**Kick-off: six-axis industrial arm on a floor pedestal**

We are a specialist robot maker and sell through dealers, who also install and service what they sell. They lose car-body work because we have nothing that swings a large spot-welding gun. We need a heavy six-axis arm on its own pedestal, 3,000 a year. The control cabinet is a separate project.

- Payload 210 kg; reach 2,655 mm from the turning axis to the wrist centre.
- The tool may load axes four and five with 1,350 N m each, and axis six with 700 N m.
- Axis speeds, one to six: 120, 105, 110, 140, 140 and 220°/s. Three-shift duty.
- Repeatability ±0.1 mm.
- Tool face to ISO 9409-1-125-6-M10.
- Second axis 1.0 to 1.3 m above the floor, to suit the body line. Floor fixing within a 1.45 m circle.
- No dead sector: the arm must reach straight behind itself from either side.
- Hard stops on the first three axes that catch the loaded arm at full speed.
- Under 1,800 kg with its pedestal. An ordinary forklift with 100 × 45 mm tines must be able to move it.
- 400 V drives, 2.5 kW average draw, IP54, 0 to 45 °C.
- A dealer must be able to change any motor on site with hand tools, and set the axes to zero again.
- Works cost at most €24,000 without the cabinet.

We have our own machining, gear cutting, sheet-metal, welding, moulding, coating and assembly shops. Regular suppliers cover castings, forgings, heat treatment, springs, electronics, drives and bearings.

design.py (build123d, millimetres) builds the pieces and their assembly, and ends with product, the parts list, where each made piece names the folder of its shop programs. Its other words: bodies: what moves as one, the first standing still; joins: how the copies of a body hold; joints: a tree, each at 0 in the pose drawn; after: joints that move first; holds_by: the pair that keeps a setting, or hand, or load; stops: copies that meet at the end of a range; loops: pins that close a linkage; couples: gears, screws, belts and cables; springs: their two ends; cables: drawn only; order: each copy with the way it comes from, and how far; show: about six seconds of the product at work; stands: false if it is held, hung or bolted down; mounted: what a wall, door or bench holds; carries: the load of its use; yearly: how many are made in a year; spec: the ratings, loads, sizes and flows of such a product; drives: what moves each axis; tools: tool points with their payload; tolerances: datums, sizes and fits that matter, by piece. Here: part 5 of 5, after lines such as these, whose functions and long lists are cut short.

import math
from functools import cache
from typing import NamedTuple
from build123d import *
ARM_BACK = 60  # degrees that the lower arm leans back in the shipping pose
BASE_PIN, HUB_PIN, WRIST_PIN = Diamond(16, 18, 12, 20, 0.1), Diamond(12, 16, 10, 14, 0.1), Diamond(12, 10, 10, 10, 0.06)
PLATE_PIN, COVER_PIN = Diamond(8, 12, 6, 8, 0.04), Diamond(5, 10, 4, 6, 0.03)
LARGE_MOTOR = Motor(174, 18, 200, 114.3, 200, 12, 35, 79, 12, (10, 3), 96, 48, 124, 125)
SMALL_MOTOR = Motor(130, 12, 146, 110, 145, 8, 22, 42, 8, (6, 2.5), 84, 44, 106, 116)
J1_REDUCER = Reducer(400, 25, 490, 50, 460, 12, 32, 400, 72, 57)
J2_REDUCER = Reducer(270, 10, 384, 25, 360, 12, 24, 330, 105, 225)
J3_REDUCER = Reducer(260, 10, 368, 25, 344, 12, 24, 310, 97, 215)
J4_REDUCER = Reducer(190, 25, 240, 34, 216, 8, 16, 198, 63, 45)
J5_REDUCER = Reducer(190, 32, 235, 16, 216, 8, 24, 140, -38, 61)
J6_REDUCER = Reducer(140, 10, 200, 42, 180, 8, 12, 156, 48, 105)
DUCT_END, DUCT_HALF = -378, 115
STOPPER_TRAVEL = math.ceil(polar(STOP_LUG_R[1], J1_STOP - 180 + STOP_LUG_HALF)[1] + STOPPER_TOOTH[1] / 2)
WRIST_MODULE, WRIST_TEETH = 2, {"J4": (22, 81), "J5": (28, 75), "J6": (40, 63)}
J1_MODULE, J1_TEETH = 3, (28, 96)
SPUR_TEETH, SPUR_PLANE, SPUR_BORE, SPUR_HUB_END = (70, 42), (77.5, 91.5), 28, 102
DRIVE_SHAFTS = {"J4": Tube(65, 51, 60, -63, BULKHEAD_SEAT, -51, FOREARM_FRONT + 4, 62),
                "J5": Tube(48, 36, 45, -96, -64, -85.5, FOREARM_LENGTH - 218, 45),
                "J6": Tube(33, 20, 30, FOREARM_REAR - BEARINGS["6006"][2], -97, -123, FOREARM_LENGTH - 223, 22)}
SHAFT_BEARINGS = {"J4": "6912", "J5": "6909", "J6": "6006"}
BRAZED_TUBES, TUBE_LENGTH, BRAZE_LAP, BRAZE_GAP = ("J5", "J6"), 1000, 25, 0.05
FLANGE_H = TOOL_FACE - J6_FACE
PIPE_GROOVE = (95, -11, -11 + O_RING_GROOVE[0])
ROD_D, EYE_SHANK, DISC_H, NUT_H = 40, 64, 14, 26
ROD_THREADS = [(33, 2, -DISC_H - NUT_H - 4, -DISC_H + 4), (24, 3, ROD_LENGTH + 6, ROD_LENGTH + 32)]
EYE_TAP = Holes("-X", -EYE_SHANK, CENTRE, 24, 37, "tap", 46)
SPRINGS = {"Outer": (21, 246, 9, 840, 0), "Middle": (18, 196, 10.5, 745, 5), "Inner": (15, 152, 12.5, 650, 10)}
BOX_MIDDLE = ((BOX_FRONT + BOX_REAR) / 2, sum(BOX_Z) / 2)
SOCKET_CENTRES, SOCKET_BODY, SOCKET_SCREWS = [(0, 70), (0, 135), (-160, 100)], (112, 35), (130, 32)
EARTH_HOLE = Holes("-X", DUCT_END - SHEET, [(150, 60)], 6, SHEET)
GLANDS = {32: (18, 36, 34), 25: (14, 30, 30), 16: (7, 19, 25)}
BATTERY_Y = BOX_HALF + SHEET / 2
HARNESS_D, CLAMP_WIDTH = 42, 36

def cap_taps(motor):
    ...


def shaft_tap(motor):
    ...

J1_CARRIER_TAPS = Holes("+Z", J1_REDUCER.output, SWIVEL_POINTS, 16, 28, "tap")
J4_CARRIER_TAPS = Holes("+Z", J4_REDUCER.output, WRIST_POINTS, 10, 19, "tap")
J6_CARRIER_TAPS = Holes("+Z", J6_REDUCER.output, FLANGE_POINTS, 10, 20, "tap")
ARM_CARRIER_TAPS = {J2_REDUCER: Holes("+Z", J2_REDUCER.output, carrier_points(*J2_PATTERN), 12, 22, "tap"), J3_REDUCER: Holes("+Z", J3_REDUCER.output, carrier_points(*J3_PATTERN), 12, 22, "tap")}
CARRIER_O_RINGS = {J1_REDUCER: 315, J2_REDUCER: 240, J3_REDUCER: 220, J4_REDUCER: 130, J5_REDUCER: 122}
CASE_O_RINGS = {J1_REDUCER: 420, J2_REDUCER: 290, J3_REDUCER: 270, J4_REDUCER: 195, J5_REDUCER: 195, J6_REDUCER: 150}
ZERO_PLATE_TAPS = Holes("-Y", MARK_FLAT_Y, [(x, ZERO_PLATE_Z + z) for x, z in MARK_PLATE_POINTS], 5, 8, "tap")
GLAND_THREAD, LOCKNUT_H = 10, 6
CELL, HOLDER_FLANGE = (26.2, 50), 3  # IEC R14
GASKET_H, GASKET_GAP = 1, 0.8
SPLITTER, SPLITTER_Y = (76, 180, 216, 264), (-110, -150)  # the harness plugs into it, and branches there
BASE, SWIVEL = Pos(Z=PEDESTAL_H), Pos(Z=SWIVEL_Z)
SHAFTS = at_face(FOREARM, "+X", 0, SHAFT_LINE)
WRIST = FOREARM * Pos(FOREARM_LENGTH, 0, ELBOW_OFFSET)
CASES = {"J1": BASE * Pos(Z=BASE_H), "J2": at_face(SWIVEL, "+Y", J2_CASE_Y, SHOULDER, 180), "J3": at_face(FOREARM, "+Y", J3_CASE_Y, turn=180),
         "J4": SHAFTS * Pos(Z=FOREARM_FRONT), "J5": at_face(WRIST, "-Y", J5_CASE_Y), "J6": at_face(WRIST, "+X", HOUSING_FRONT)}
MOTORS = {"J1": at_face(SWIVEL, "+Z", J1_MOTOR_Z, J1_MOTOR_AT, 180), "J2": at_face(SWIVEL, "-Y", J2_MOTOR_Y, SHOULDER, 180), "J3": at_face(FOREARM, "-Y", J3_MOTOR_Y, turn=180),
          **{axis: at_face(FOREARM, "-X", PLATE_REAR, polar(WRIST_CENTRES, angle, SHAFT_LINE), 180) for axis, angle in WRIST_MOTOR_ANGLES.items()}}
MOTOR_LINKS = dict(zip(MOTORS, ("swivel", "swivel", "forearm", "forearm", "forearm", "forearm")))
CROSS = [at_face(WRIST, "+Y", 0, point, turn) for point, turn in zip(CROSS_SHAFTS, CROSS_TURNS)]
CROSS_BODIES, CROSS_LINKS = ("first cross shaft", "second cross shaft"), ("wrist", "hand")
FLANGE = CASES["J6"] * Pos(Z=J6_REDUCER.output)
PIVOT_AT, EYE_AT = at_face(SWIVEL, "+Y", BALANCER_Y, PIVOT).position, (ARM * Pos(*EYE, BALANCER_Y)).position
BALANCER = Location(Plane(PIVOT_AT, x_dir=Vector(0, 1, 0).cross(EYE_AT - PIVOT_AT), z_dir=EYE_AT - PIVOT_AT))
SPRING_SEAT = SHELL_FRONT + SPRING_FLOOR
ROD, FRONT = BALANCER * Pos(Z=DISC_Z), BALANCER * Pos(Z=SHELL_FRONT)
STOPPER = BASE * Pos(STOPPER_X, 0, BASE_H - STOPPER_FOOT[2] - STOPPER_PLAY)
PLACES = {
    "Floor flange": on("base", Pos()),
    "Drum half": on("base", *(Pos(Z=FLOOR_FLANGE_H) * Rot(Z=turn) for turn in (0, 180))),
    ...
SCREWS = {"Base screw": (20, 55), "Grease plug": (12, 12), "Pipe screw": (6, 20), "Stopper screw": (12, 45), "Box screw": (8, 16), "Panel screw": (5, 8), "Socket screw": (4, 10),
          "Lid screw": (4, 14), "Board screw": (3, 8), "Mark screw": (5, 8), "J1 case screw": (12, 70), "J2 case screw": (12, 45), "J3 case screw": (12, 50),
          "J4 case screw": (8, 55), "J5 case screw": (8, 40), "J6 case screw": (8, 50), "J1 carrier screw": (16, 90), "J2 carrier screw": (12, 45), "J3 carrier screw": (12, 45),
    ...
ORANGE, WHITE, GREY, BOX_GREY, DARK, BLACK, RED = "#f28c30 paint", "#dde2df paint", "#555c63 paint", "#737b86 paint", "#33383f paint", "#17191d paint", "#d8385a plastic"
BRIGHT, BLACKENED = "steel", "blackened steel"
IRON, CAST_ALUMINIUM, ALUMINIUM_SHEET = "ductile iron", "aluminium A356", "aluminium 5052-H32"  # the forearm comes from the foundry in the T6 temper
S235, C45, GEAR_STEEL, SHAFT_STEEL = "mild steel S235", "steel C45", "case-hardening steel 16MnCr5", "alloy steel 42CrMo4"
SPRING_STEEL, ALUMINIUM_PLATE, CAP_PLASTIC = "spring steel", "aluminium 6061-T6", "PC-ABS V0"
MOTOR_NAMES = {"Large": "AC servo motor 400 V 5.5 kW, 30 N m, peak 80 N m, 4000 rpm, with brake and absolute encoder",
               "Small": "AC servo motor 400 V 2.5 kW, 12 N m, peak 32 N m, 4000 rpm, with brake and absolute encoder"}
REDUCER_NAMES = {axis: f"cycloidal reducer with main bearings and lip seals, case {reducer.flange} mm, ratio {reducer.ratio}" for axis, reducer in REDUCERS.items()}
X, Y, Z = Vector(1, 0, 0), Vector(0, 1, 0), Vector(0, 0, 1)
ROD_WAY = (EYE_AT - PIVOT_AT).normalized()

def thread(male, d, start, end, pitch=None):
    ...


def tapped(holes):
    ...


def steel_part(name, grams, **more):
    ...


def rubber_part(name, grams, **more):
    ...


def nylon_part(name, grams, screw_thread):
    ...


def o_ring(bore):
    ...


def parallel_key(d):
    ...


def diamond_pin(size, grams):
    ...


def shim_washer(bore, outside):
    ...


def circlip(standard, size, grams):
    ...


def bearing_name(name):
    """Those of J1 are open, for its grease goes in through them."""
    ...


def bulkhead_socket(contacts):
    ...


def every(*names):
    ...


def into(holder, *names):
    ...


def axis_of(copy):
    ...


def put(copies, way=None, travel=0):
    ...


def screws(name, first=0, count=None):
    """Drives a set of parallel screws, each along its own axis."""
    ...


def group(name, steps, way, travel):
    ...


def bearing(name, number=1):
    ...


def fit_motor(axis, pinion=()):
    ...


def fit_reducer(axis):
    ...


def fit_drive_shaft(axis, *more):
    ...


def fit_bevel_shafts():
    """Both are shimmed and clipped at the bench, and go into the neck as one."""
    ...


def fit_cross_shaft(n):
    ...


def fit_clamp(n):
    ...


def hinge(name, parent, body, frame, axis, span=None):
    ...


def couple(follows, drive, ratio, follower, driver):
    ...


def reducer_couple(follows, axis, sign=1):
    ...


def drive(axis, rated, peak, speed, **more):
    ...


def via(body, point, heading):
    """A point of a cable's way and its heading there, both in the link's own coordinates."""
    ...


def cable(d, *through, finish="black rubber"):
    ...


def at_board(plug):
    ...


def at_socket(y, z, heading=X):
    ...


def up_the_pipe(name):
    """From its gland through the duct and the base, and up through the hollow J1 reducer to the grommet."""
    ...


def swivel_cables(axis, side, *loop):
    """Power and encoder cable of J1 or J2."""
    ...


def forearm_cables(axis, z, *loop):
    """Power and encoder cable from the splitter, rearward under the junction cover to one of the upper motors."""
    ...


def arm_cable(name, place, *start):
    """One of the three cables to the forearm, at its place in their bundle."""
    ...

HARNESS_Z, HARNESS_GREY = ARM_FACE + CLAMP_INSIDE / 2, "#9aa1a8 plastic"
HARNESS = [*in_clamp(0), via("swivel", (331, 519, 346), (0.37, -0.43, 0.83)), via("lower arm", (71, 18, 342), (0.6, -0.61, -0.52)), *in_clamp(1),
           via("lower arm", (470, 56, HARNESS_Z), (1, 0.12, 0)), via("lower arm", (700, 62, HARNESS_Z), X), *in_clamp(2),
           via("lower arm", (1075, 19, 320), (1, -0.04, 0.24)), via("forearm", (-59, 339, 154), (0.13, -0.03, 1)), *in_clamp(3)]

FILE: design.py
BUNDLE = [via("swivel", (16, 110, 204), (0.3, 1, -0.1)), via("swivel", (118, 330, 214), (0.58, 1, 0.05)), *HARNESS,
          via("forearm", (68, 30, 380), (-0.9, 0.04, 0.43)), via("forearm", (9, 37, 389), (-1, -0.04, -0.04)), via("forearm", (-53, -28, 388), (0, -1, -0.09)), via("forearm", (-3, -124, 282), (0.45, 0, -1)),
          via("forearm", (SPLITTER[0], -130, 222), X)]
CABLES = [
    cable(HARNESS_D, *HARNESS, finish=HARNESS_GREY),
    arm_cable("wrist power", (-8, 0), at_socket(20, 135)), arm_cable("J3 power", (7, 8), at_socket(30, 70)), arm_cable("arm encoders", (7, -8)),
    *swivel_cables("J1", -1, ((-50, -38, 186), (-1, -0.5, 0.4)), ((-151, -118, 240), (-0.6, -0.8, 0.7)), ((-179, -166, 306), (0, -0.15, 1))),
    *swivel_cables("J2", 1, ((62, -42, 192), (1, -0.8, 0.5)), ((122, -140, 250), (0.2, -0.8, 0.8)), ((130, -176, 330), Z)),
    *forearm_cables("J3", 112, ((-114, -122, 120), -X), ((-166, -122, 60), (0.12, 0, -1))),
    *forearm_cables("J4", 126, ((-150, -122, 116), -X), ((-236, -114, 122), (-1, 0.2, 0))),
    *forearm_cables("J5", 118, ((-150, -142, 126), (-1, -0.2, 0.1)), ((-245, -239, 176), (-0.62, -0.15, 1))),
    *forearm_cables("J6", 127, ((-150, -156, 138), (-1, -0.4, 0.1)), ((-204, -184, 225), Z), ((-236, -150, 312), (-0.7, 0.8, 0.5))),
    cable(10, at_board("cabinet"), at_socket(-155, 92, -X)),
    *(cable(6, at_board(axis), via("base", (-446, -125, 107 + 7 * k), Y), up_the_pipe("arm encoders")[0]) for k, axis in enumerate(("J3", "J4", "J5", "J6"))),
    cable(4, at_board("battery"), via("base", (-420, -110, 165), Y), via("base", (-420, 100, 165), Y), via("base", (BOX_MIDDLE[0], BATTERY_Y + GASKET_GAP - CELL[1], 130), Y)),
    *(cable(4, at_socket(50, z), via("base", (-430, 100, (z + 60) / 2), (0, 100, 60 - z)), via("base", (DUCT_END - 16, *EARTH_HOLE.points[0]), X), finish="green plastic") for _, z in SOCKET_CENTRES[:2]),
]

BODIES = ["base", "stopper", "swivel", "lower arm", "forearm", "wrist", "hand", "flange", "balancer", "rod", "centre gear", *(f"{axis} rotor" for axis in MOTORS),
          *(f"{axis} shaft" for axis in DRIVE_SHAFTS), "J5 input", "J6 input", *CROSS_BODIES]
SPRING_COPIES = [f"{which} spring-1" for which in SPRINGS]
WRIST_STAGES = {axis: -wheel / pinion for axis, (pinion, wheel) in WRIST_TEETH.items()}
THROUGH_WINDOW = {"path": [[0, 0, 150], [0, -400, 0]]}
# The ball bearings' outer rings slide (H7), so that motors and shafts come out with their bearings
PRESSED = [("Centre gear-1", "J1 reducer input-1"), ("Bearing 6824 inner-1", "J1 reducer input-1"), ("Bearing 6012 inner-1", "J1 pinion-1"),
           ("Pipe seal-1", "Swivel body-1"), ("Head seal-1", "Wrist body-1"), ("Cheek seal-1", "Tilting housing-1"), *into("Cable pipe-1", "Pipe bush"),
           *zip(every("Base diamond pin", "Base dowel"), ("Top plate-1", "Top plate-1", "Base-1", "Base-1")), *into("Swivel body-1", "Swivel dowel"), *into("Lower arm-1", "Hub dowel"),
           *into("Forearm-1", "Plate dowel", "Plate diamond pin"), *into("Tilting housing-1", "Cover dowel", "Cover diamond pin"),
           *zip(every("Wrist dowel", "Flange dowel", "Carrier seal cap"), (f"J{n} reducer carrier-1" for n in (4, 5, 5, 6, 6))),
           *into("Rod eye-1", "Eye bearing", "Eye seal"), *into("Rod guide-1", "Guide bush", "Rod wiper"), *into("Balancer shell-1", "Pivot bush"),
           *into("Connector box-1", "Standoff", "Earth stud", "Panel nut", "Lid nut"), *into("Connector panel-1", "Socket nut"),
           *(pair for axis, name in SHAFT_BEARINGS.items() for pair in into(f"{axis} drive shaft-1", f"{axis} gear", f"Bearing {name} inner")),
           *into("J5 bevel shaft-1", "Bearing 6011 inner", "Bearing 6911 inner"), *into("J6 bevel shaft-1", "Bearing 6005 inner", "Bearing 6905 inner"),
           *zip(every("Bearing 6007 inner", "Bearing 6904 inner", "Spur wheel", "Spur pinion"), 3 * every("Cross shaft")),
           ("Large bevel gear-1", "J5 reducer input-1"), ("Small bevel gear-1", "J6 reducer input-1")]
GLUED = [*into("Stopper-1", "Crush tube"), *into("Connector panel-1", "Box seal"),
         *zip(every("Witness plate"), every("J2 reducer case", "J2 reducer carrier", "J3 reducer case", "Lower arm", "J4 reducer case", "Wrist body", "Wrist body", "Tilting housing", "J6 reducer case", "Tool flange"))]
CLIPPED = [*zip(every("Pinion circlip", "Cross circlip", "Circlip 35"), every("J1 pinion", "Wrist body", "Tilting housing", "Cross shaft")),
           *into("J5 bevel shaft-1", "Circlip 55"), *into("J6 bevel shaft-1", "Circlip 25"), *into("Cable bridge-1", "Cable grommet")]
WELDED = [("Drum half-1", "Drum half-2"), *((half, plate) for half in every("Drum half") for plate in ("Floor flange-1", "Top plate-1")),
          *((rib, "Top plate-1") for rib in every("Pedestal rib")), *zip(every("Pedestal rib"), every("Drum half")[::-1])]  # MAG

product = {
    "name": "Six-axis heavy-payload industrial arm on its pedestal",
    "yearly": 3000,
    "pieces": {
        "Floor flange": {"folder": "floor_flange", "material": S235, "finish": WHITE},
        "Drum half": {"folder": "drum_half", "material": S235, "finish": WHITE},
        "Top plate": {"folder": "top_plate", "material": S235, "finish": WHITE},
        "Pedestal rib": {"folder": "pedestal_rib", "material": S235, "finish": WHITE},
        "Base": {"folder": "base", "material": IRON, "finish": GREY},
        "Cable pipe": {"folder": "cable_pipe", "material": C45, "finish": BRIGHT},
        "Stopper": {"folder": "stopper", "material": SHAFT_STEEL, "finish": BLACKENED},
        "Crush tube": {"folder": "crush_tube", "material": S235, "finish": BLACKENED},
        "Stopper plate": {"folder": "stopper_plate", "material": S235, "finish": DARK},
        "Connector box": {"folder": "connector_box", "material": S235, "finish": BOX_GREY},
        "Connector panel": {"folder": "connector_panel", "material": S235, "finish": BOX_GREY},
        "Encoder board": {"folder": "encoder_board", "material": "FR4", "finish": "green plastic"},
        "Zero plate": {"folder": "zero_plate", "material": ALUMINIUM_SHEET, "finish": "aluminium"},
        "Index plate": {"folder": "index_plate", "material": ALUMINIUM_SHEET, "finish": "aluminium"},
        "Witness plate": {"folder": "witness_plate", "material": ALUMINIUM_SHEET, "finish": "aluminium"},
        "Centre gear": {"folder": "centre_gear", "material": GEAR_STEEL, "finish": BRIGHT},
        "J1 pinion": {"folder": "j1_pinion", "material": GEAR_STEEL, "finish": BRIGHT},
        "Swivel body": {"folder": "swivel_body", "material": IRON, "finish": ORANGE},
        "Cable bridge": {"folder": "cable_bridge", "material": S235, "finish": ORANGE},
        "Fork pocket": {"folder": "fork_pocket", "material": S235, "finish": DARK},
        "Lower arm": {"folder": "lower_arm", "material": IRON, "finish": ORANGE},
        "Harness clamp": {"folder": "harness_clamp", "material": S235, "finish": ORANGE},
        "Harness cover": {"folder": "harness_cover", "material": S235, "finish": ORANGE},
        "Shoulder bracket": {"folder": "shoulder_bracket", "material": S235, "finish": ORANGE},
        "Elbow bracket": {"folder": "elbow_bracket", "material": S235, "finish": ORANGE},
        "Balancer shell": {"folder": "balancer_shell", "material": IRON, "finish": ORANGE},
        "Front plate": {"folder": "front_plate", "material": C45, "finish": ORANGE},
        "Rod guide": {"folder": "rod_guide", "material": C45, "finish": BLACKENED},
        "Rear cap": {"folder": "rear_cap", "material": S235, "finish": ORANGE},
        "Outer spring": {"folder": "outer_spring", "material": SPRING_STEEL, "finish": BLACKENED},
        "Middle spring": {"folder": "middle_spring", "material": SPRING_STEEL, "finish": BLACKENED},
        "Inner spring": {"folder": "inner_spring", "material": SPRING_STEEL, "finish": BLACKENED},
        "Balancer rod": {"folder": "balancer_rod", "material": SHAFT_STEEL, "finish": "chrome", "threads": [thread(True, d, (0, 0, low), (0, 0, high), pitch) for d, pitch, low, high in ROD_THREADS]},
        "Spring disc": {"folder": "spring_disc", "material": C45, "finish": BLACKENED},
        "Rod eye": {"folder": "rod_eye", "material": C45, "finish": BLACKENED, "threads": tapped(EYE_TAP)},
        "Pivot pin": {"folder": "pivot_pin", "material": SHAFT_STEEL, "finish": BLACKENED},
        "Eye pin": {"folder": "eye_pin", "material": GEAR_STEEL, "finish": BLACKENED},
        "Forearm": {"folder": "forearm", "material": CAST_ALUMINIUM, "finish": ORANGE},
        "Motor plate": {"folder": "motor_plate", "material": ALUMINIUM_PLATE, "finish": ORANGE},
        "Junction cover": {"folder": "junction_cover", "material": S235, "finish": ORANGE},
        "J4 pinion": {"folder": "j4_pinion", "material": GEAR_STEEL, "finish": BRIGHT},
        "J5 pinion": {"folder": "j5_pinion", "material": GEAR_STEEL, "finish": BRIGHT},
        "J6 pinion": {"folder": "j6_pinion", "material": GEAR_STEEL, "finish": BRIGHT},
        "J4 gear": {"folder": "j4_gear", "material": GEAR_STEEL, "finish": BRIGHT},
        "J5 gear": {"folder": "j5_gear", "material": GEAR_STEEL, "finish": BRIGHT},
        "J6 gear": {"folder": "j6_gear", "material": GEAR_STEEL, "finish": BRIGHT},
        "J4 drive shaft": {"folder": "j4_drive_shaft", "material": SHAFT_STEEL, "finish": BRIGHT},
        "J5 drive shaft": {"folder": "j5_drive_shaft", "material": SHAFT_STEEL, "finish": BRIGHT},
        "J6 drive shaft": {"folder": "j6_drive_shaft", "material": SHAFT_STEEL, "finish": BRIGHT},
        "J5 spline end": {"folder": "j5_spline_end", "material": SHAFT_STEEL, "finish": BRIGHT},
        "J6 spline end": {"folder": "j6_spline_end", "material": SHAFT_STEEL, "finish": BRIGHT},
        "Wrist body": {"folder": "wrist_body", "material": IRON, "finish": ORANGE},
        "Neck sleeve": {"folder": "neck_sleeve", "material": S235, "finish": BRIGHT},
        "J5 bevel shaft": {"folder": "j5_bevel_shaft", "material": GEAR_STEEL, "finish": BRIGHT},
        "J6 bevel shaft": {"folder": "j6_bevel_shaft", "material": GEAR_STEEL, "finish": BRIGHT},
        "Large bevel gear": {"folder": "large_bevel_gear", "material": GEAR_STEEL, "finish": BRIGHT},
        "Small bevel gear": {"folder": "small_bevel_gear", "material": GEAR_STEEL, "finish": BRIGHT},
        "Cross shaft": {"folder": "cross_shaft", "material": GEAR_STEEL, "finish": BRIGHT},
        "Spur wheel": {"folder": "spur_wheel", "material": GEAR_STEEL, "finish": BRIGHT},
        "Spur pinion": {"folder": "spur_pinion", "material": GEAR_STEEL, "finish": BRIGHT},
        "Tilting housing": {"folder": "tilting_housing", "material": IRON, "finish": ORANGE},
        "Spur cover": {"folder": "spur_cover", "material": ALUMINIUM_PLATE, "finish": ORANGE},
        "J5 cover": {"folder": "j5_cover", "material": CAST_ALUMINIUM, "finish": ORANGE},
        "Tool flange": {"folder": "tool_flange", "material": C45, "finish": BRIGHT},
        "Large encoder cap": {"folder": "large_encoder_cap", "material": CAP_PLASTIC, "finish": RED},
        "Small encoder cap": {"folder": "small_encoder_cap", "material": CAP_PLASTIC, "finish": RED},
        "Large motor stator": {"bought": MOTOR_NAMES["Large"], "grams": 15500, "finish": BLACK, "threads": tapped(cap_taps(LARGE_MOTOR))},
        "Large motor rotor": {"bought": MOTOR_NAMES["Large"], "grams": 6500, "finish": BRIGHT, "threads": tapped(shaft_tap(LARGE_MOTOR))},
        "Large motor brake": {"bought": MOTOR_NAMES["Large"], "grams": 2600, "finish": BLACKENED},
        "Large motor encoder": {"bought": MOTOR_NAMES["Large"], "grams": 400, "finish": "black plastic"},
        "Small motor stator": {"bought": MOTOR_NAMES["Small"], "grams": 7400, "finish": BLACK, "threads": tapped(cap_taps(SMALL_MOTOR))},
        "Small motor rotor": {"bought": MOTOR_NAMES["Small"], "grams": 2900, "finish": BRIGHT, "threads": tapped(shaft_tap(SMALL_MOTOR))},
        "Small motor brake": {"bought": MOTOR_NAMES["Small"], "grams": 1300, "finish": BLACKENED},
        "Small motor encoder": {"bought": MOTOR_NAMES["Small"], "grams": 400, "finish": "black plastic"},
        "J1 reducer case": {"bought": REDUCER_NAMES["J1"], "material": "steel", "grams": 32000, "finish": DARK, "threads": tapped(ZERO_PLATE_TAPS)},
        "J1 reducer carrier": {"bought": REDUCER_NAMES["J1"], "material": "steel", "grams": 55000, "finish": DARK, "threads": tapped(J1_CARRIER_TAPS)},
        "J1 reducer input": {"bought": REDUCER_NAMES["J1"], "material": "steel", "grams": 4000, "finish": BRIGHT},
        "J2 reducer case": {"bought": REDUCER_NAMES["J2"], "material": "steel", "grams": 24500, "finish": BLACK},
        "J2 reducer carrier": {"bought": REDUCER_NAMES["J2"], "material": "steel", "grams": 30000, "finish": BLACK, "threads": tapped(ARM_CARRIER_TAPS[J2_REDUCER])},
        "J2 reducer input": {"bought": REDUCER_NAMES["J2"], "material": "steel", "grams": 1500, "finish": BRIGHT},
        "J3 reducer case": {"bought": REDUCER_NAMES["J3"], "material": "steel", "grams": 22500, "finish": BLACK},
        "J3 reducer carrier": {"bought": REDUCER_NAMES["J3"], "material": "steel", "grams": 28000, "finish": BLACK, "threads": tapped(ARM_CARRIER_TAPS[J3_REDUCER])},
        "J3 reducer input": {"bought": REDUCER_NAMES["J3"], "material": "steel", "grams": 1500, "finish": BRIGHT},
        "J4 reducer case": {"bought": REDUCER_NAMES["J4"], "material": "steel", "grams": 7000, "finish": BLACK},
        "J4 reducer carrier": {"bought": REDUCER_NAMES["J4"], "material": "steel", "grams": 9500, "finish": BLACK, "threads": tapped(J4_CARRIER_TAPS)},
        "J4 reducer input": {"bought": REDUCER_NAMES["J4"], "material": "steel", "grams": 500, "finish": BRIGHT},
        "J5 reducer case": {"bought": REDUCER_NAMES["J5"], "material": "steel", "grams": 5000, "finish": ORANGE},
        "J5 reducer carrier": {"bought": REDUCER_NAMES["J5"], "material": "steel", "grams": 6000, "finish": BLACK},
        "J5 reducer input": {"bought": REDUCER_NAMES["J5"], "material": "steel", "grams": 500, "finish": BRIGHT},
        "J6 reducer case": {"bought": REDUCER_NAMES["J6"], "material": "steel", "grams": 5500, "finish": BLACK},
        "J6 reducer carrier": {"bought": REDUCER_NAMES["J6"], "material": "steel", "grams": 4800, "finish": BLACK, "threads": tapped(J6_CARRIER_TAPS)},
        "J6 reducer input": {"bought": REDUCER_NAMES["J6"], "material": "steel", "grams": 200, "finish": BRIGHT},
        "Bearing 6824 inner": {"bought": bearing_name("6824"), "material": "steel", "finish": BRIGHT, "grams": 190},
        "Bearing 6824 outer": {"bought": bearing_name("6824"), "material": "steel", "finish": BRIGHT, "grams": 350},
        "Bearing 6012 inner": {"bought": bearing_name("6012"), "material": "steel", "finish": BRIGHT, "grams": 150},
        "Bearing 6012 outer": {"bought": bearing_name("6012"), "material": "steel", "finish": BRIGHT, "grams": 270},
        "Bearing 6912 inner": {"bought": bearing_name("6912"), "material": "steel", "finish": BRIGHT, "grams": 68},
        "Bearing 6912 outer": {"bought": bearing_name("6912"), "material": "steel", "finish": BRIGHT, "grams": 124},
        "Bearing 6909 inner": {"bought": bearing_name("6909"), "material": "steel", "finish": BRIGHT, "grams": 45},
        "Bearing 6909 outer": {"bought": bearing_name("6909"), "material": "steel", "finish": BRIGHT, "grams": 85},
        "Bearing 6011 inner": {"bought": bearing_name("6011"), "material": "steel", "finish": BRIGHT, "grams": 135},
        "Bearing 6011 outer": {"bought": bearing_name("6011"), "material": "steel", "finish": BRIGHT, "grams": 250},
        "Bearing 6911 inner": {"bought": bearing_name("6911"), "material": "steel", "finish": BRIGHT, "grams": 64},
        "Bearing 6911 outer": {"bought": bearing_name("6911"), "material": "steel", "finish": BRIGHT, "grams": 118},
        "Bearing 6905 inner": {"bought": bearing_name("6905"), "material": "steel", "finish": BRIGHT, "grams": 15},
        "Bearing 6905 outer": {"bought": bearing_name("6905"), "material": "steel", "finish": BRIGHT, "grams": 27},
        "Bearing 6007 inner": {"bought": bearing_name("6007"), "material": "steel", "finish": BRIGHT, "grams": 54},
        "Bearing 6007 outer": {"bought": bearing_name("6007"), "material": "steel", "finish": BRIGHT, "grams": 100},
        "Bearing 6904 inner": {"bought": bearing_name("6904"), "material": "steel", "finish": BRIGHT, "grams": 13},
        "Bearing 6904 outer": {"bought": bearing_name("6904"), "material": "steel", "finish": BRIGHT, "grams": 24},
        "Bearing 6006 inner": {"bought": bearing_name("6006"), "material": "steel", "finish": BRIGHT, "grams": 40},
        "Bearing 6006 outer": {"bought": bearing_name("6006"), "material": "steel", "finish": BRIGHT, "grams": 76},
        "Bearing 6005 inner": {"bought": "BEARING 6005"},
        "Bearing 6005 outer": {"bought": "BEARING 6005"},
        "J1 O-ring": o_ring(CASE_O_RINGS[J1_REDUCER]),
        "J2 O-ring": o_ring(CASE_O_RINGS[J2_REDUCER]),
        "J3 O-ring": o_ring(CASE_O_RINGS[J3_REDUCER]),
        "J4 O-ring": o_ring(CASE_O_RINGS[J4_REDUCER]),
        "J5 O-ring": o_ring(CASE_O_RINGS[J5_REDUCER]),
        "J6 O-ring": o_ring(CASE_O_RINGS[J6_REDUCER]),
        "J1 carrier O-ring": o_ring(CARRIER_O_RINGS[J1_REDUCER]),
        "J2 carrier O-ring": o_ring(CARRIER_O_RINGS[J2_REDUCER]),
        "J3 carrier O-ring": o_ring(CARRIER_O_RINGS[J3_REDUCER]),
        "J4 carrier O-ring": o_ring(CARRIER_O_RINGS[J4_REDUCER]),
        "J5 carrier O-ring": o_ring(CARRIER_O_RINGS[J5_REDUCER]),
        "J5 cover O-ring": o_ring(CASE_O_RINGS[J5_REDUCER]),
        "Pipe O-ring": o_ring(PIPE_GROOVE[0]),
        "Outlet plug": {"bought": "ISO4026 M12x12", "finish": BLACKENED},
        "Vent plug": {"bought": "ISO4026 M10x10", "finish": BLACKENED},
        "Tooling plug": {"bought": "ISO4026 M8x8", "finish": BLACKENED},
        "Port plug": {"bought": "ISO4026 M6x6", "finish": BLACKENED},
        "Panel nut": {"bought": "CLINCH M5"},
        "Socket nut": {"bought": "CLINCH M4"},
        "Lid nut": {"bought": "CLINCH M4"},
        "Shim 55": shim_washer(55, 68),
        "Shim 45": shim_washer(45, 55),
        "Shim 35": shim_washer(35, 45),
        "Shim 28": shim_washer(28, 40),
        "Shim 25": shim_washer(25, 35),
        "Shim 15": shim_washer(15, 21),
        "Gland M32": nylon_part("cable gland M32x1.5, IP68", 36, thread(True, 32, (0, 0, 0), (0, 0, -GLAND_THREAD), 1.5)),
        "Gland nut M32": nylon_part("gland locknut M32x1.5", 7, thread(False, 32, (0, 0, 0), (0, 0, LOCKNUT_H), 1.5)),
        "Gland M25": nylon_part("cable gland M25x1.5, IP68", 22, thread(True, 25, (0, 0, 0), (0, 0, -GLAND_THREAD), 1.5)),
        "Gland nut M25": nylon_part("gland locknut M25x1.5", 4, thread(False, 25, (0, 0, 0), (0, 0, LOCKNUT_H), 1.5)),
        "Gland M16": nylon_part("cable gland M16x1.5, IP68", 9, thread(True, 16, (0, 0, 0), (0, 0, -GLAND_THREAD), 1.5)),
        "Gland nut M16": nylon_part("gland locknut M16x1.5", 2, thread(False, 16, (0, 0, 0), (0, 0, LOCKNUT_H), 1.5)),
        "Earth stud": {"bought": "STUD M6x16"},
        "Earth washer": {"bought": "ISO7089 M6"},
        "Earth nut": {"bought": "ISO4032 M6"},
        "Box seal": {"bought": "self-adhesive EPDM sponge strip, 4 thick, cut to size", "material": "foam", "finish": "black rubber", "grams": 28},
        "Battery gasket": rubber_part("flat gasket of the panel battery holder", 5),
        "Clamp liner": rubber_part("slit rubber sleeve 42x50x36", 25),
        "Cable grommet": rubber_part("split multi-cable grommet for a hole of 80", 85),
        "Pipe bush": {"bought": "push-in conduit end bush for a bore of 90", "material": "PA6", "finish": "black plastic", "grams": 26},
        "Battery lid": {"bought": "battery holder cap with spring contacts", "material": "ABS", "finish": "black plastic", "grams": 30},
        "Large motor O-ring": o_ring(LARGE_MOTOR.o_ring),
        "Small motor O-ring": o_ring(SMALL_MOTOR.o_ring),
        "Key 60": parallel_key(60),
        "Key 45": parallel_key(45),
        "Key 30": parallel_key(30),
        "Key 28": parallel_key(28),
        "Key 15": parallel_key(15),
        "Large pinion washer": steel_part("washer DIN 440 13.5x44x4", 43),
        "Small pinion washer": steel_part("shaft end washer 8.4x27x4", 16),
        "Pinion circlip": circlip(471, 60, 13),
        "Cross circlip": circlip(472, 62, 11),
        "Circlip 55": circlip(471, 55, 11),
        "Circlip 35": circlip(471, 35, 4),
        "Circlip 25": circlip(471, 25, 2),
        "Pipe seal": rubber_part("radial shaft seal DIN 3760 100x120x12", 70),
        "Cheek seal": rubber_part("radial shaft seal DIN 3760 35x72x7", 28),
        "Head seal": rubber_part("radial shaft seal DIN 3760 35x62x7", 20),
        "Eye seal": rubber_part("needle bearing sealing ring G 40x50x4", 4),
        "Carrier seal cap": steel_part("push-in sealing cap DIN 443 22", 6),
        "Rod wiper": rubber_part("press-in rod wiper seal 40x50x7", 10),
        "J2 buffer": rubber_part("polyurethane buffer 36x20 with M8 stud", 45, threads=[thread(True, 8, (0, 0, 0), (0, 0, -10))]),
        "J3 buffer": rubber_part("polyurethane buffer 25x13 with M6 stud", 18, threads=[thread(True, 6, (0, 0, 0), (0, 0, -10))]),
        "Anchor stud": steel_part("bonded floor anchor M20, the end above the floor", 140, threads=[thread(True, 20, (0, 0, 58), (0, 0, 0))]),
        "Anchor nut": {"bought": "ISO4032 M20"},
        "Rod nut": steel_part("hexagon nut DIN 934 M33x2", 270, threads=[thread(False, 33, (0, 0, 0), (0, 0, NUT_H), 2)]),
        "Swivel dowel": diamond_pin(HUB_PIN, 19),
        "Base dowel": {"bought": "ISO2338 16x40"},
        "Base diamond pin": diamond_pin(BASE_PIN, 38),
        "Hub dowel": diamond_pin(HUB_PIN, 19),
        "Plate dowel": {"bought": "ISO2338 8x20"},
        "Plate diamond pin": diamond_pin(PLATE_PIN, 6),
        "Wrist dowel": diamond_pin(WRIST_PIN, 12),
        "Cover dowel": {"bought": "ISO2338 5x16"},
        "Cover diamond pin": diamond_pin(COVER_PIN, 2),
        "Flange dowel": diamond_pin(WRIST_PIN, 12),
        "Grease nipple": steel_part("grease nipple DIN 71412 M10x1.5", 9, threads=[thread(True, 10, (0, 0, 0), (0, 0, -7))]),
        "Pivot bush": {"bought": "flanged wrapped bush ISO 3547 40x44x16", "material": "bronze", "finish": "bronze", "grams": 48},
        "Guide bush": {"bought": "PTFE-lined dry wrapped bush ISO 3547 40x44x40", "material": "bronze", "finish": "bronze", "grams": 82},
        "Eye bearing": {"bought": "needle roller bearing NK 40/30, 40x50x30, C 44 kN, C0 95 kN", "material": "steel", "finish": BRIGHT, "grams": 125},
        "Standoff": {"bought": "STANDOFF M3x12"},
        "Base socket": bulkhead_socket("1000 V 70 A: five modules of two poles, and one of six poles 16 A"),
        "Wrist socket": bulkhead_socket("690 V 40 A: three modules of three poles, and one of six poles 16 A"),
        "Signal socket": bulkhead_socket("250 V 10 A: 64 poles"),
        "Battery holder": {"bought": "panel battery holder 4 x R14 with contacts, 6 V", "material": "ABS", "finish": "black plastic", "grams": 90},
        "Backup cell": {"bought": "alkaline cell LR14 1.5 V", "finish": "zinc steel", "grams": 68},
        "Harness splitter": {"bought": "harness junction connector block, 690 V 70 A", "material": "PA6", "finish": "black plastic", "grams": 420},
        **{name: {"bought": f"ISO4762 M{d}x{length}", "finish": BLACKENED} for name, (d, length) in SCREWS.items()},
    },
    "bodies": {body: [f"{name}-{k + 1}" for name, places in PLACES.items() for k, (owner, _) in enumerate(places) if owner == body] for body in BODIES},
    # Every thread has threadlocker, which also seals those that open into grease, and the motor plate and the spur cover lie on flange sealant; neither is listed
    "joins": [[*pair, "press"] for pair in PRESSED] + [[*pair, "glue"] for pair in GLUED] + [[*pair, "weld"] for pair in WELDED]
             + [[*pair, "clamp"] for pair in zip(every("Harness clamp"), every("Clamp liner"))]
             + [[*pair, "snap"] for pair in CLIPPED] + [[f"{axis} spline end-1", f"{axis} drive shaft-1", "solder"] for axis in BRAZED_TUBES],
    "joints": [
        hinge("J1", "base", "swivel", SWIVEL, Z, [-185, 185]),
        hinge("J2", "swivel", "lower arm", CASES["J2"], Y, [ARM_BACK - 60, ARM_BACK + 76]),
        hinge("J3", "lower arm", "forearm", CASES["J3"], -Y, [ARM_BACK - 79, ARM_BACK + 233]) | {"after": {"J2": ARM_BACK + 33}},
        hinge("J4", "forearm", "wrist", CASES["J4"], X, [-360, 360]),
        hinge("J5", "wrist", "hand", WRIST, -Y, [-125, 125]),
        hinge("J6", "hand", "flange", FLANGE, X, [-360, 360]),
        hinge("balancer pivot", "swivel", "balancer", PIVOT_AT, Y),
        {"name": "balancer stroke", "type": "slide", "on": "balancer", "moves": "rod", "at": list(FRONT.position), "axis": list(ROD_WAY), "range": [-187, 2]},
        {"name": "stopper slide", "type": "slide", "on": "base", "moves": "stopper", "at": list(STOPPER.position), "axis": list(Y), "range": [-STOPPER_TRAVEL, STOPPER_TRAVEL], "holds_by": "load"},
        hinge("centre gear", "swivel", "centre gear", SWIVEL, Z),
        *(hinge(f"{axis} rotor", MOTOR_LINKS[axis], f"{axis} rotor", MOTORS[axis], way) for axis, way in zip(MOTORS, (Z, Y, -Y, X, X, X))),
        hinge("J4 shaft", "forearm", "J4 shaft", SHAFTS, X),
        hinge("J5 shaft", "wrist", "J5 shaft", WRIST, X),
        hinge("J6 shaft", "wrist", "J6 shaft", WRIST, X),
        hinge("J5 input", "hand", "J5 input", CASES["J5"], -Y),
        hinge("J6 input", "hand", "J6 input", CASES["J6"], X),
        *(hinge(body, link, body, at, Y) for body, link, at in zip(CROSS_BODIES, CROSS_LINKS, CROSS)),
    ],
    "loops": [{"between": ["rod", "lower arm"], "at": list(EYE_AT), "axis": list(Y)}],
    "stops": [{"joint": "stopper slide", "at": side * STOPPER_TRAVEL, "between": [tube, "Stopper plate-1"]} for side, tube in zip((-1, 1), every("Crush tube"))],
    "springs": [{"copy": spring, "from": ["rod", list(axis_of(spring).origin)], "to": ["balancer", list((BALANCER * Pos(Z=SPRING_SEAT - sizes[-1])).position)]} for spring, sizes in zip(SPRING_COPIES, SPRINGS.values())],
    # Each ratio holds with the axes before it at rest. J4 also carries the J5 and J6 shafts round, and J5 the spur pair: the controller adds these turns to the motors. One driver each
    "couples": [
        reducer_couple("centre gear", "J1"), reducer_couple("J2 rotor", "J2"), reducer_couple("J3 rotor", "J3", -1),
        reducer_couple("J4 shaft", "J4"), reducer_couple("J5 input", "J5", -1), reducer_couple("J6 input", "J6"),
        couple("J1 rotor", "centre gear", -J1_TEETH[1] / J1_TEETH[0], "J1 pinion-1", "Centre gear-1"),
        couple("J5 shaft", "J5", 1 - J5_REDUCER.ratio, "J5 bevel shaft-1", "Large bevel gear-1"),
        couple("second cross shaft", "J6 input", -1, "Cross shaft-2", "Small bevel gear-1"),
        couple("first cross shaft", "second cross shaft", -SPUR_TEETH[1] / SPUR_TEETH[0], "Spur wheel-1", "Spur pinion-1"),
        couple("J6 shaft", "first cross shaft", 1, "J6 bevel shaft-1", "Cross shaft-1"),
        *(couple(f"{axis} rotor", f"{axis} shaft", ratio, f"{axis} pinion-1", f"{axis} gear-1") for axis, ratio in WRIST_STAGES.items()),
    ],
    # Motor torque x overall ratio (195, 225, 215, 166, 161, 99) x efficiency (0.85 on the main axes, 0.8 to 0.7 in the wrist).
    # Weight and payload ask up to 10000 N m of J2. The balancer leaves 5400 of it to the motor, or 6300 with the payload as far out as the wrist allows; standing, the motor holds 6750.
    "drives": [drive("J1", 4950, 13200, 120), drive("J2", 5730, 15300, 105), drive("J3", 5450, 14600, 110),
               drive("J4", 1590, 4200, 140), drive("J5", 1510, 4000, 140, **{"with": "J4"}), drive("J6", 820, 2200, 220, **{"with": "J5"})],
    "tools": [{"on": "Tool flange-1", "at": list((FLANGE * Pos(Z=FLANGE_H)).position), "payload_kg": 210}],
    # The controller is a cabinet of its own; it has the mains breaker and the fuses, and its stop circuit opens the amplifier's contactor and drops the brakes. It feeds the three sockets:
    #   base socket: three three-phase outputs of the servo amplifier for J1 to J3, 400 V, 22 A (60 A peak), on nine poles of 70 A; three brakes, 90 V DC, 0.5 A, on six poles; earth
    #   wrist socket: three outputs for J4 to J6, 400 V, 9 A (24 A peak), on nine poles of 40 A; three brakes on six poles; earth
    #   signal socket: 5 V, 1.8 A for the encoders, and a serial pair from each of them to the axis card, all by way of the board
    #   battery holder: 6 V, under 1 mA, which keeps the encoders' counts while the cabinet is off
    # J1 and J2 each have a power-and-brake cable from the base socket and an encoder cable from the board, through the J1 pipe.
    # J3 power, wrist power and the four upper encoders have a cable each. These run in the grey harness to the splitter on the forearm, and from there two cables go to each motor.
    # Earth goes to the stud in the connector box, and by a core of each power cable to each motor and the casting that carries it.
    "cables": CABLES,
    "order": [
        put("Floor flange-1"), put("Drum half-1", Z, 60), put("Drum half-2", -Y, 60),
        *group("pedestal top", [put("Top plate-1"), put(every("Pedestal rib"), -Z, 40)], Z, 240),
        # The anchors are set in the floor first, and the pedestal is lowered over them; only their ends are drawn
        put(every("Anchor stud"), Z, 40), put(every("Anchor nut"), Z, 50), put(["Base dowel-1", "Base diamond pin-1"], Z, 30),
        *group("base", [put("Base-1"), screws("Tooling plug", 0, 4), screws("Outlet plug", 0, 1), put(every("Base dowel")[1:], Z, 30)], Z, 60), screws("Base screw"),
        *group("cable pipe", [put("Cable pipe-1"), put("Pipe O-ring-1", -Z, 20), put("Pipe bush-1", -Z, 30)], Z, 90), screws("Pipe screw"),
        *group("connector box", [put("Connector box-1"), put(every("Standoff", "Earth stud"), X, 20), put(every("Panel nut"), X, 10), put(every("Lid nut"), -Y, 10),
                                 put("Encoder board-1", -X, 110), screws("Board screw"), put("Earth washer-1", -X, 20), put("Earth nut-1", -X, 20),
                                 put(every(*(f"Gland M{d}" for d in GLANDS)), X, 20), put(every(*(f"Gland nut M{d}" for d in GLANDS)), -X, 20),
                                 put("Battery gasket-1", Y, 20), put("Battery holder-1", Y, 70), put(every("Backup cell"), Y, 60),
                                 put("Battery gasket-2", Y, 20), put("Battery lid-1", Y, 20), screws("Lid screw")], -X, 60), screws("Box screw"),
        *group("panel", [put("Connector panel-1"), put(every("Socket nut"), X, 10), put("Box seal-1", Z, 20), put("Box seal-2", -Z, 20),
                         put(every("Base socket", "Wrist socket", "Signal socket"), -X, 40), screws("Socket screw")], -X, 130), screws("Panel screw"),
        *group("stopper", [put("Stopper-1"), put("Crush tube-1", -Y, 20), put("Crush tube-2", Y, 20)], Z, 30), put("Stopper plate-1", Z, 90), screws("Stopper screw"),
        *fit_reducer("J1"), screws("J1 case screw"), put("Zero plate-1", -Y, 20), screws("Mark screw", 0, 2),
        put("Centre gear-1", Z, 100), put(bearing("6824"), Z, 60),
        *group("swivel", [put("Swivel body-1"), put("Swivel dowel-1", -Z, 30), put("Pipe seal-1", -Z, 100), put("Index plate-1", -Y, 20), screws("Mark screw", 2),
                          screws("J2 buffer", 0, 1), screws("J2 buffer", 1), screws("Grease nipple", 0, 2)], Z, 120), put(every("J1 carrier screw"), Z, 640),
        put("Pipe bush-2") | THROUGH_WINDOW, put("Cable bridge-1") | THROUGH_WINDOW, screws("Clamp screw", 8), put("Cable grommet-1") | THROUGH_WINDOW,
        *fit_motor("J1", group("J1 input", [put("J1 pinion-1"), put(bearing("6012"), Z, 120), put("Pinion circlip-1", Z, 100)], -Z, 90)),
        *fit_reducer("J2"), screws("J2 case screw"), *fit_motor("J2", [put("J2 reducer input-1", Y, 90)]),
        *group("lower arm", [put("Lower arm-1"), put(every("Hub dowel"), -Y, 30),
                             screws("J3 buffer", 0, 1), screws("J3 buffer", 1), screws("Grease plug"), screws("Vent plug")], Y, 350), screws("J2 carrier screw"),
        *group("balancer", [put("Balancer shell-1"), put("Pivot bush-1", -Y, 30), put("Pivot bush-2", Y, 30),
                            *group("piston", [put("Balancer rod-1"), put("Spring disc-1", -ROD_WAY, 70), put("Rod nut-1", -ROD_WAY, 40)], ROD_WAY, 340),
                            put(SPRING_COPIES, ROD_WAY, 540), put("Front plate-1", ROD_WAY, 290), screws("Front screw"),
                            *group("guide", [put("Rod guide-1"), put("Guide bush-1", -ROD_WAY, 50), put("Guide bush-2", ROD_WAY, 60), put("Rod wiper-1", ROD_WAY, 20)], ROD_WAY, 340), screws("Guide screw"),
                            *group("rod end", [put("Rod eye-1"), put("Eye bearing-1", Y, 50), put("Eye seal-1", -Y, 20), put("Eye seal-2", Y, 20)], ROD_WAY, 40),
                            put("Rear cap-1", -ROD_WAY, 20), screws("Rear screw")], -ROD_WAY, 750),
        put("Pivot pin-1", -Y, 90), screws("Pin screw", 0, 4), screws("Grease nipple", 2, 1), put("Pivot pin-2", Y, 90), screws("Pin screw", 4, 4), screws("Grease nipple", 3, 1),
        *group("eye pin", [put("Eye pin-1"), screws("Grease nipple", 4, 1)], Y, 130), screws("Pin screw", 8),
        *group("forearm", [put("Forearm-1"), screws("Grease nipple", 5, 1), screws("Grease nipple", 6), screws("Outlet plug", 1), screws("Tooling plug", 4, 4), screws("Tooling plug", 8),
                           put(every("Plate dowel", "Plate diamond pin"), -X, 20), *fit_reducer("J3"), screws("J3 case screw"), *fit_motor("J3", [put("J3 reducer input-1", Y, 90)])], -Y, 150), screws("J3 carrier screw"),
        *fit_reducer("J4"), screws("J4 case screw"), *fit_drive_shaft("J4"),
        *group("wrist", [put("Wrist body-1"), screws("Port plug", 0, 1), *fit_bevel_shafts()], X, 60), put(every("J4 carrier screw"), X, 360),
        *fit_drive_shaft("J5"), *fit_drive_shaft("J6", put(bearing("6006", 2), -X, 20)),
        *group("motor plate", [put("Motor plate-1"), put("Shim 45-1", X, 20)], -X, 40), screws("Plate screw"),
        *(step for axis in WRIST_TEETH for step in fit_motor(axis, [put(f"{axis} pinion-1", X, 50)])),
        *group("hand", [put("Tilting housing-1"), screws("Wrist plug", 1, 2), screws("Port plug", 1, 1), screws("Port plug", 2), put(every("Cover dowel", "Cover diamond pin"), Y, 20)], X, 220),
        *fit_reducer("J5"), screws("J5 carrier screw"), put("J5 cover-1", -Y, 40), screws("J5 case screw"), screws("Wrist plug", 0, 1),
        *fit_cross_shaft(1), put("Head seal-1", Y, 70), put("Cheek seal-1", Y, 60), *fit_cross_shaft(2),
        put("Spur wheel-1", Y, 40), put("Spur pinion-1", Y, 40), put(bearing("6904"), Y, 20), put(bearing("6904", 2), Y, 20), put("Spur cover-1", Y, 20), screws("Spur cover screw"), screws("Wrist plug", 3),
        *fit_reducer("J6"), screws("J6 case screw"), put("Tool flange-1", X, 30), screws("J6 carrier screw"),
        *group("shoulder clamp", [put("Shoulder bracket-1"), *fit_clamp(1)], Y, 80), screws("Bracket screw", 0, 2), *fit_clamp(2), *fit_clamp(3),
        *group("elbow clamp", [put("Elbow bracket-1"), *fit_clamp(4)], Z, 260), screws("Bracket screw", 2),
        put("Harness cover-1", Y, 60), screws("Cover screw"), put("Harness splitter-1", -Y, 60), screws("Splitter screw"), put("Junction cover-1", -Y, 60), screws("Junction screw"),
        put(every("Fork pocket")[:2], -Y, 100), screws("Pocket screw", 0, 4), put(every("Fork pocket")[2:], Y, 40), screws("Pocket screw", 4),
        *(put(plate, axis_of(plate).z_dir, 10) for plate in every("Witness plate")),
    ],
    "show": [{"move": {"J2": 60, "J3": 60}, "seconds": 1.2},
             {"move": {"J1": -35, "J2": 95, "J3": 75, "J4": 40, "J5": -70, "J6": 90}, "seconds": 1.3},
             {"move": {"J2": 80, "J3": 72, "J5": -55}, "seconds": 0.6},
             {"move": {"J1": 40, "J2": 100, "J3": 88, "J4": -60, "J5": -80, "J6": -90}, "seconds": 1.5},
             {"move": {"J1": 0, "J2": 0, "J3": 0, "J4": 0, "J5": 0, "J6": 0}, "seconds": 1.8}],
    "carries": [{"on": ["Tool flange-1"], "newtons": 2060}],
    # Both dowels of the stopper plate take the blow of an overrun, so both are round: their holes are reamed with the plate screwed to the base, and the two stay a pair
    "tolerances": {"together": [["Base", "Stopper plate"]]},
    "stands": False,
    "mounted": ["Floor flange-1", *every("Anchor stud")],
    "spec": {"grams": 1525000, "volts": 400, "watts": 2500, "ip": 54, "mates": [["Tool flange-1", "PCD 125"]]},
}
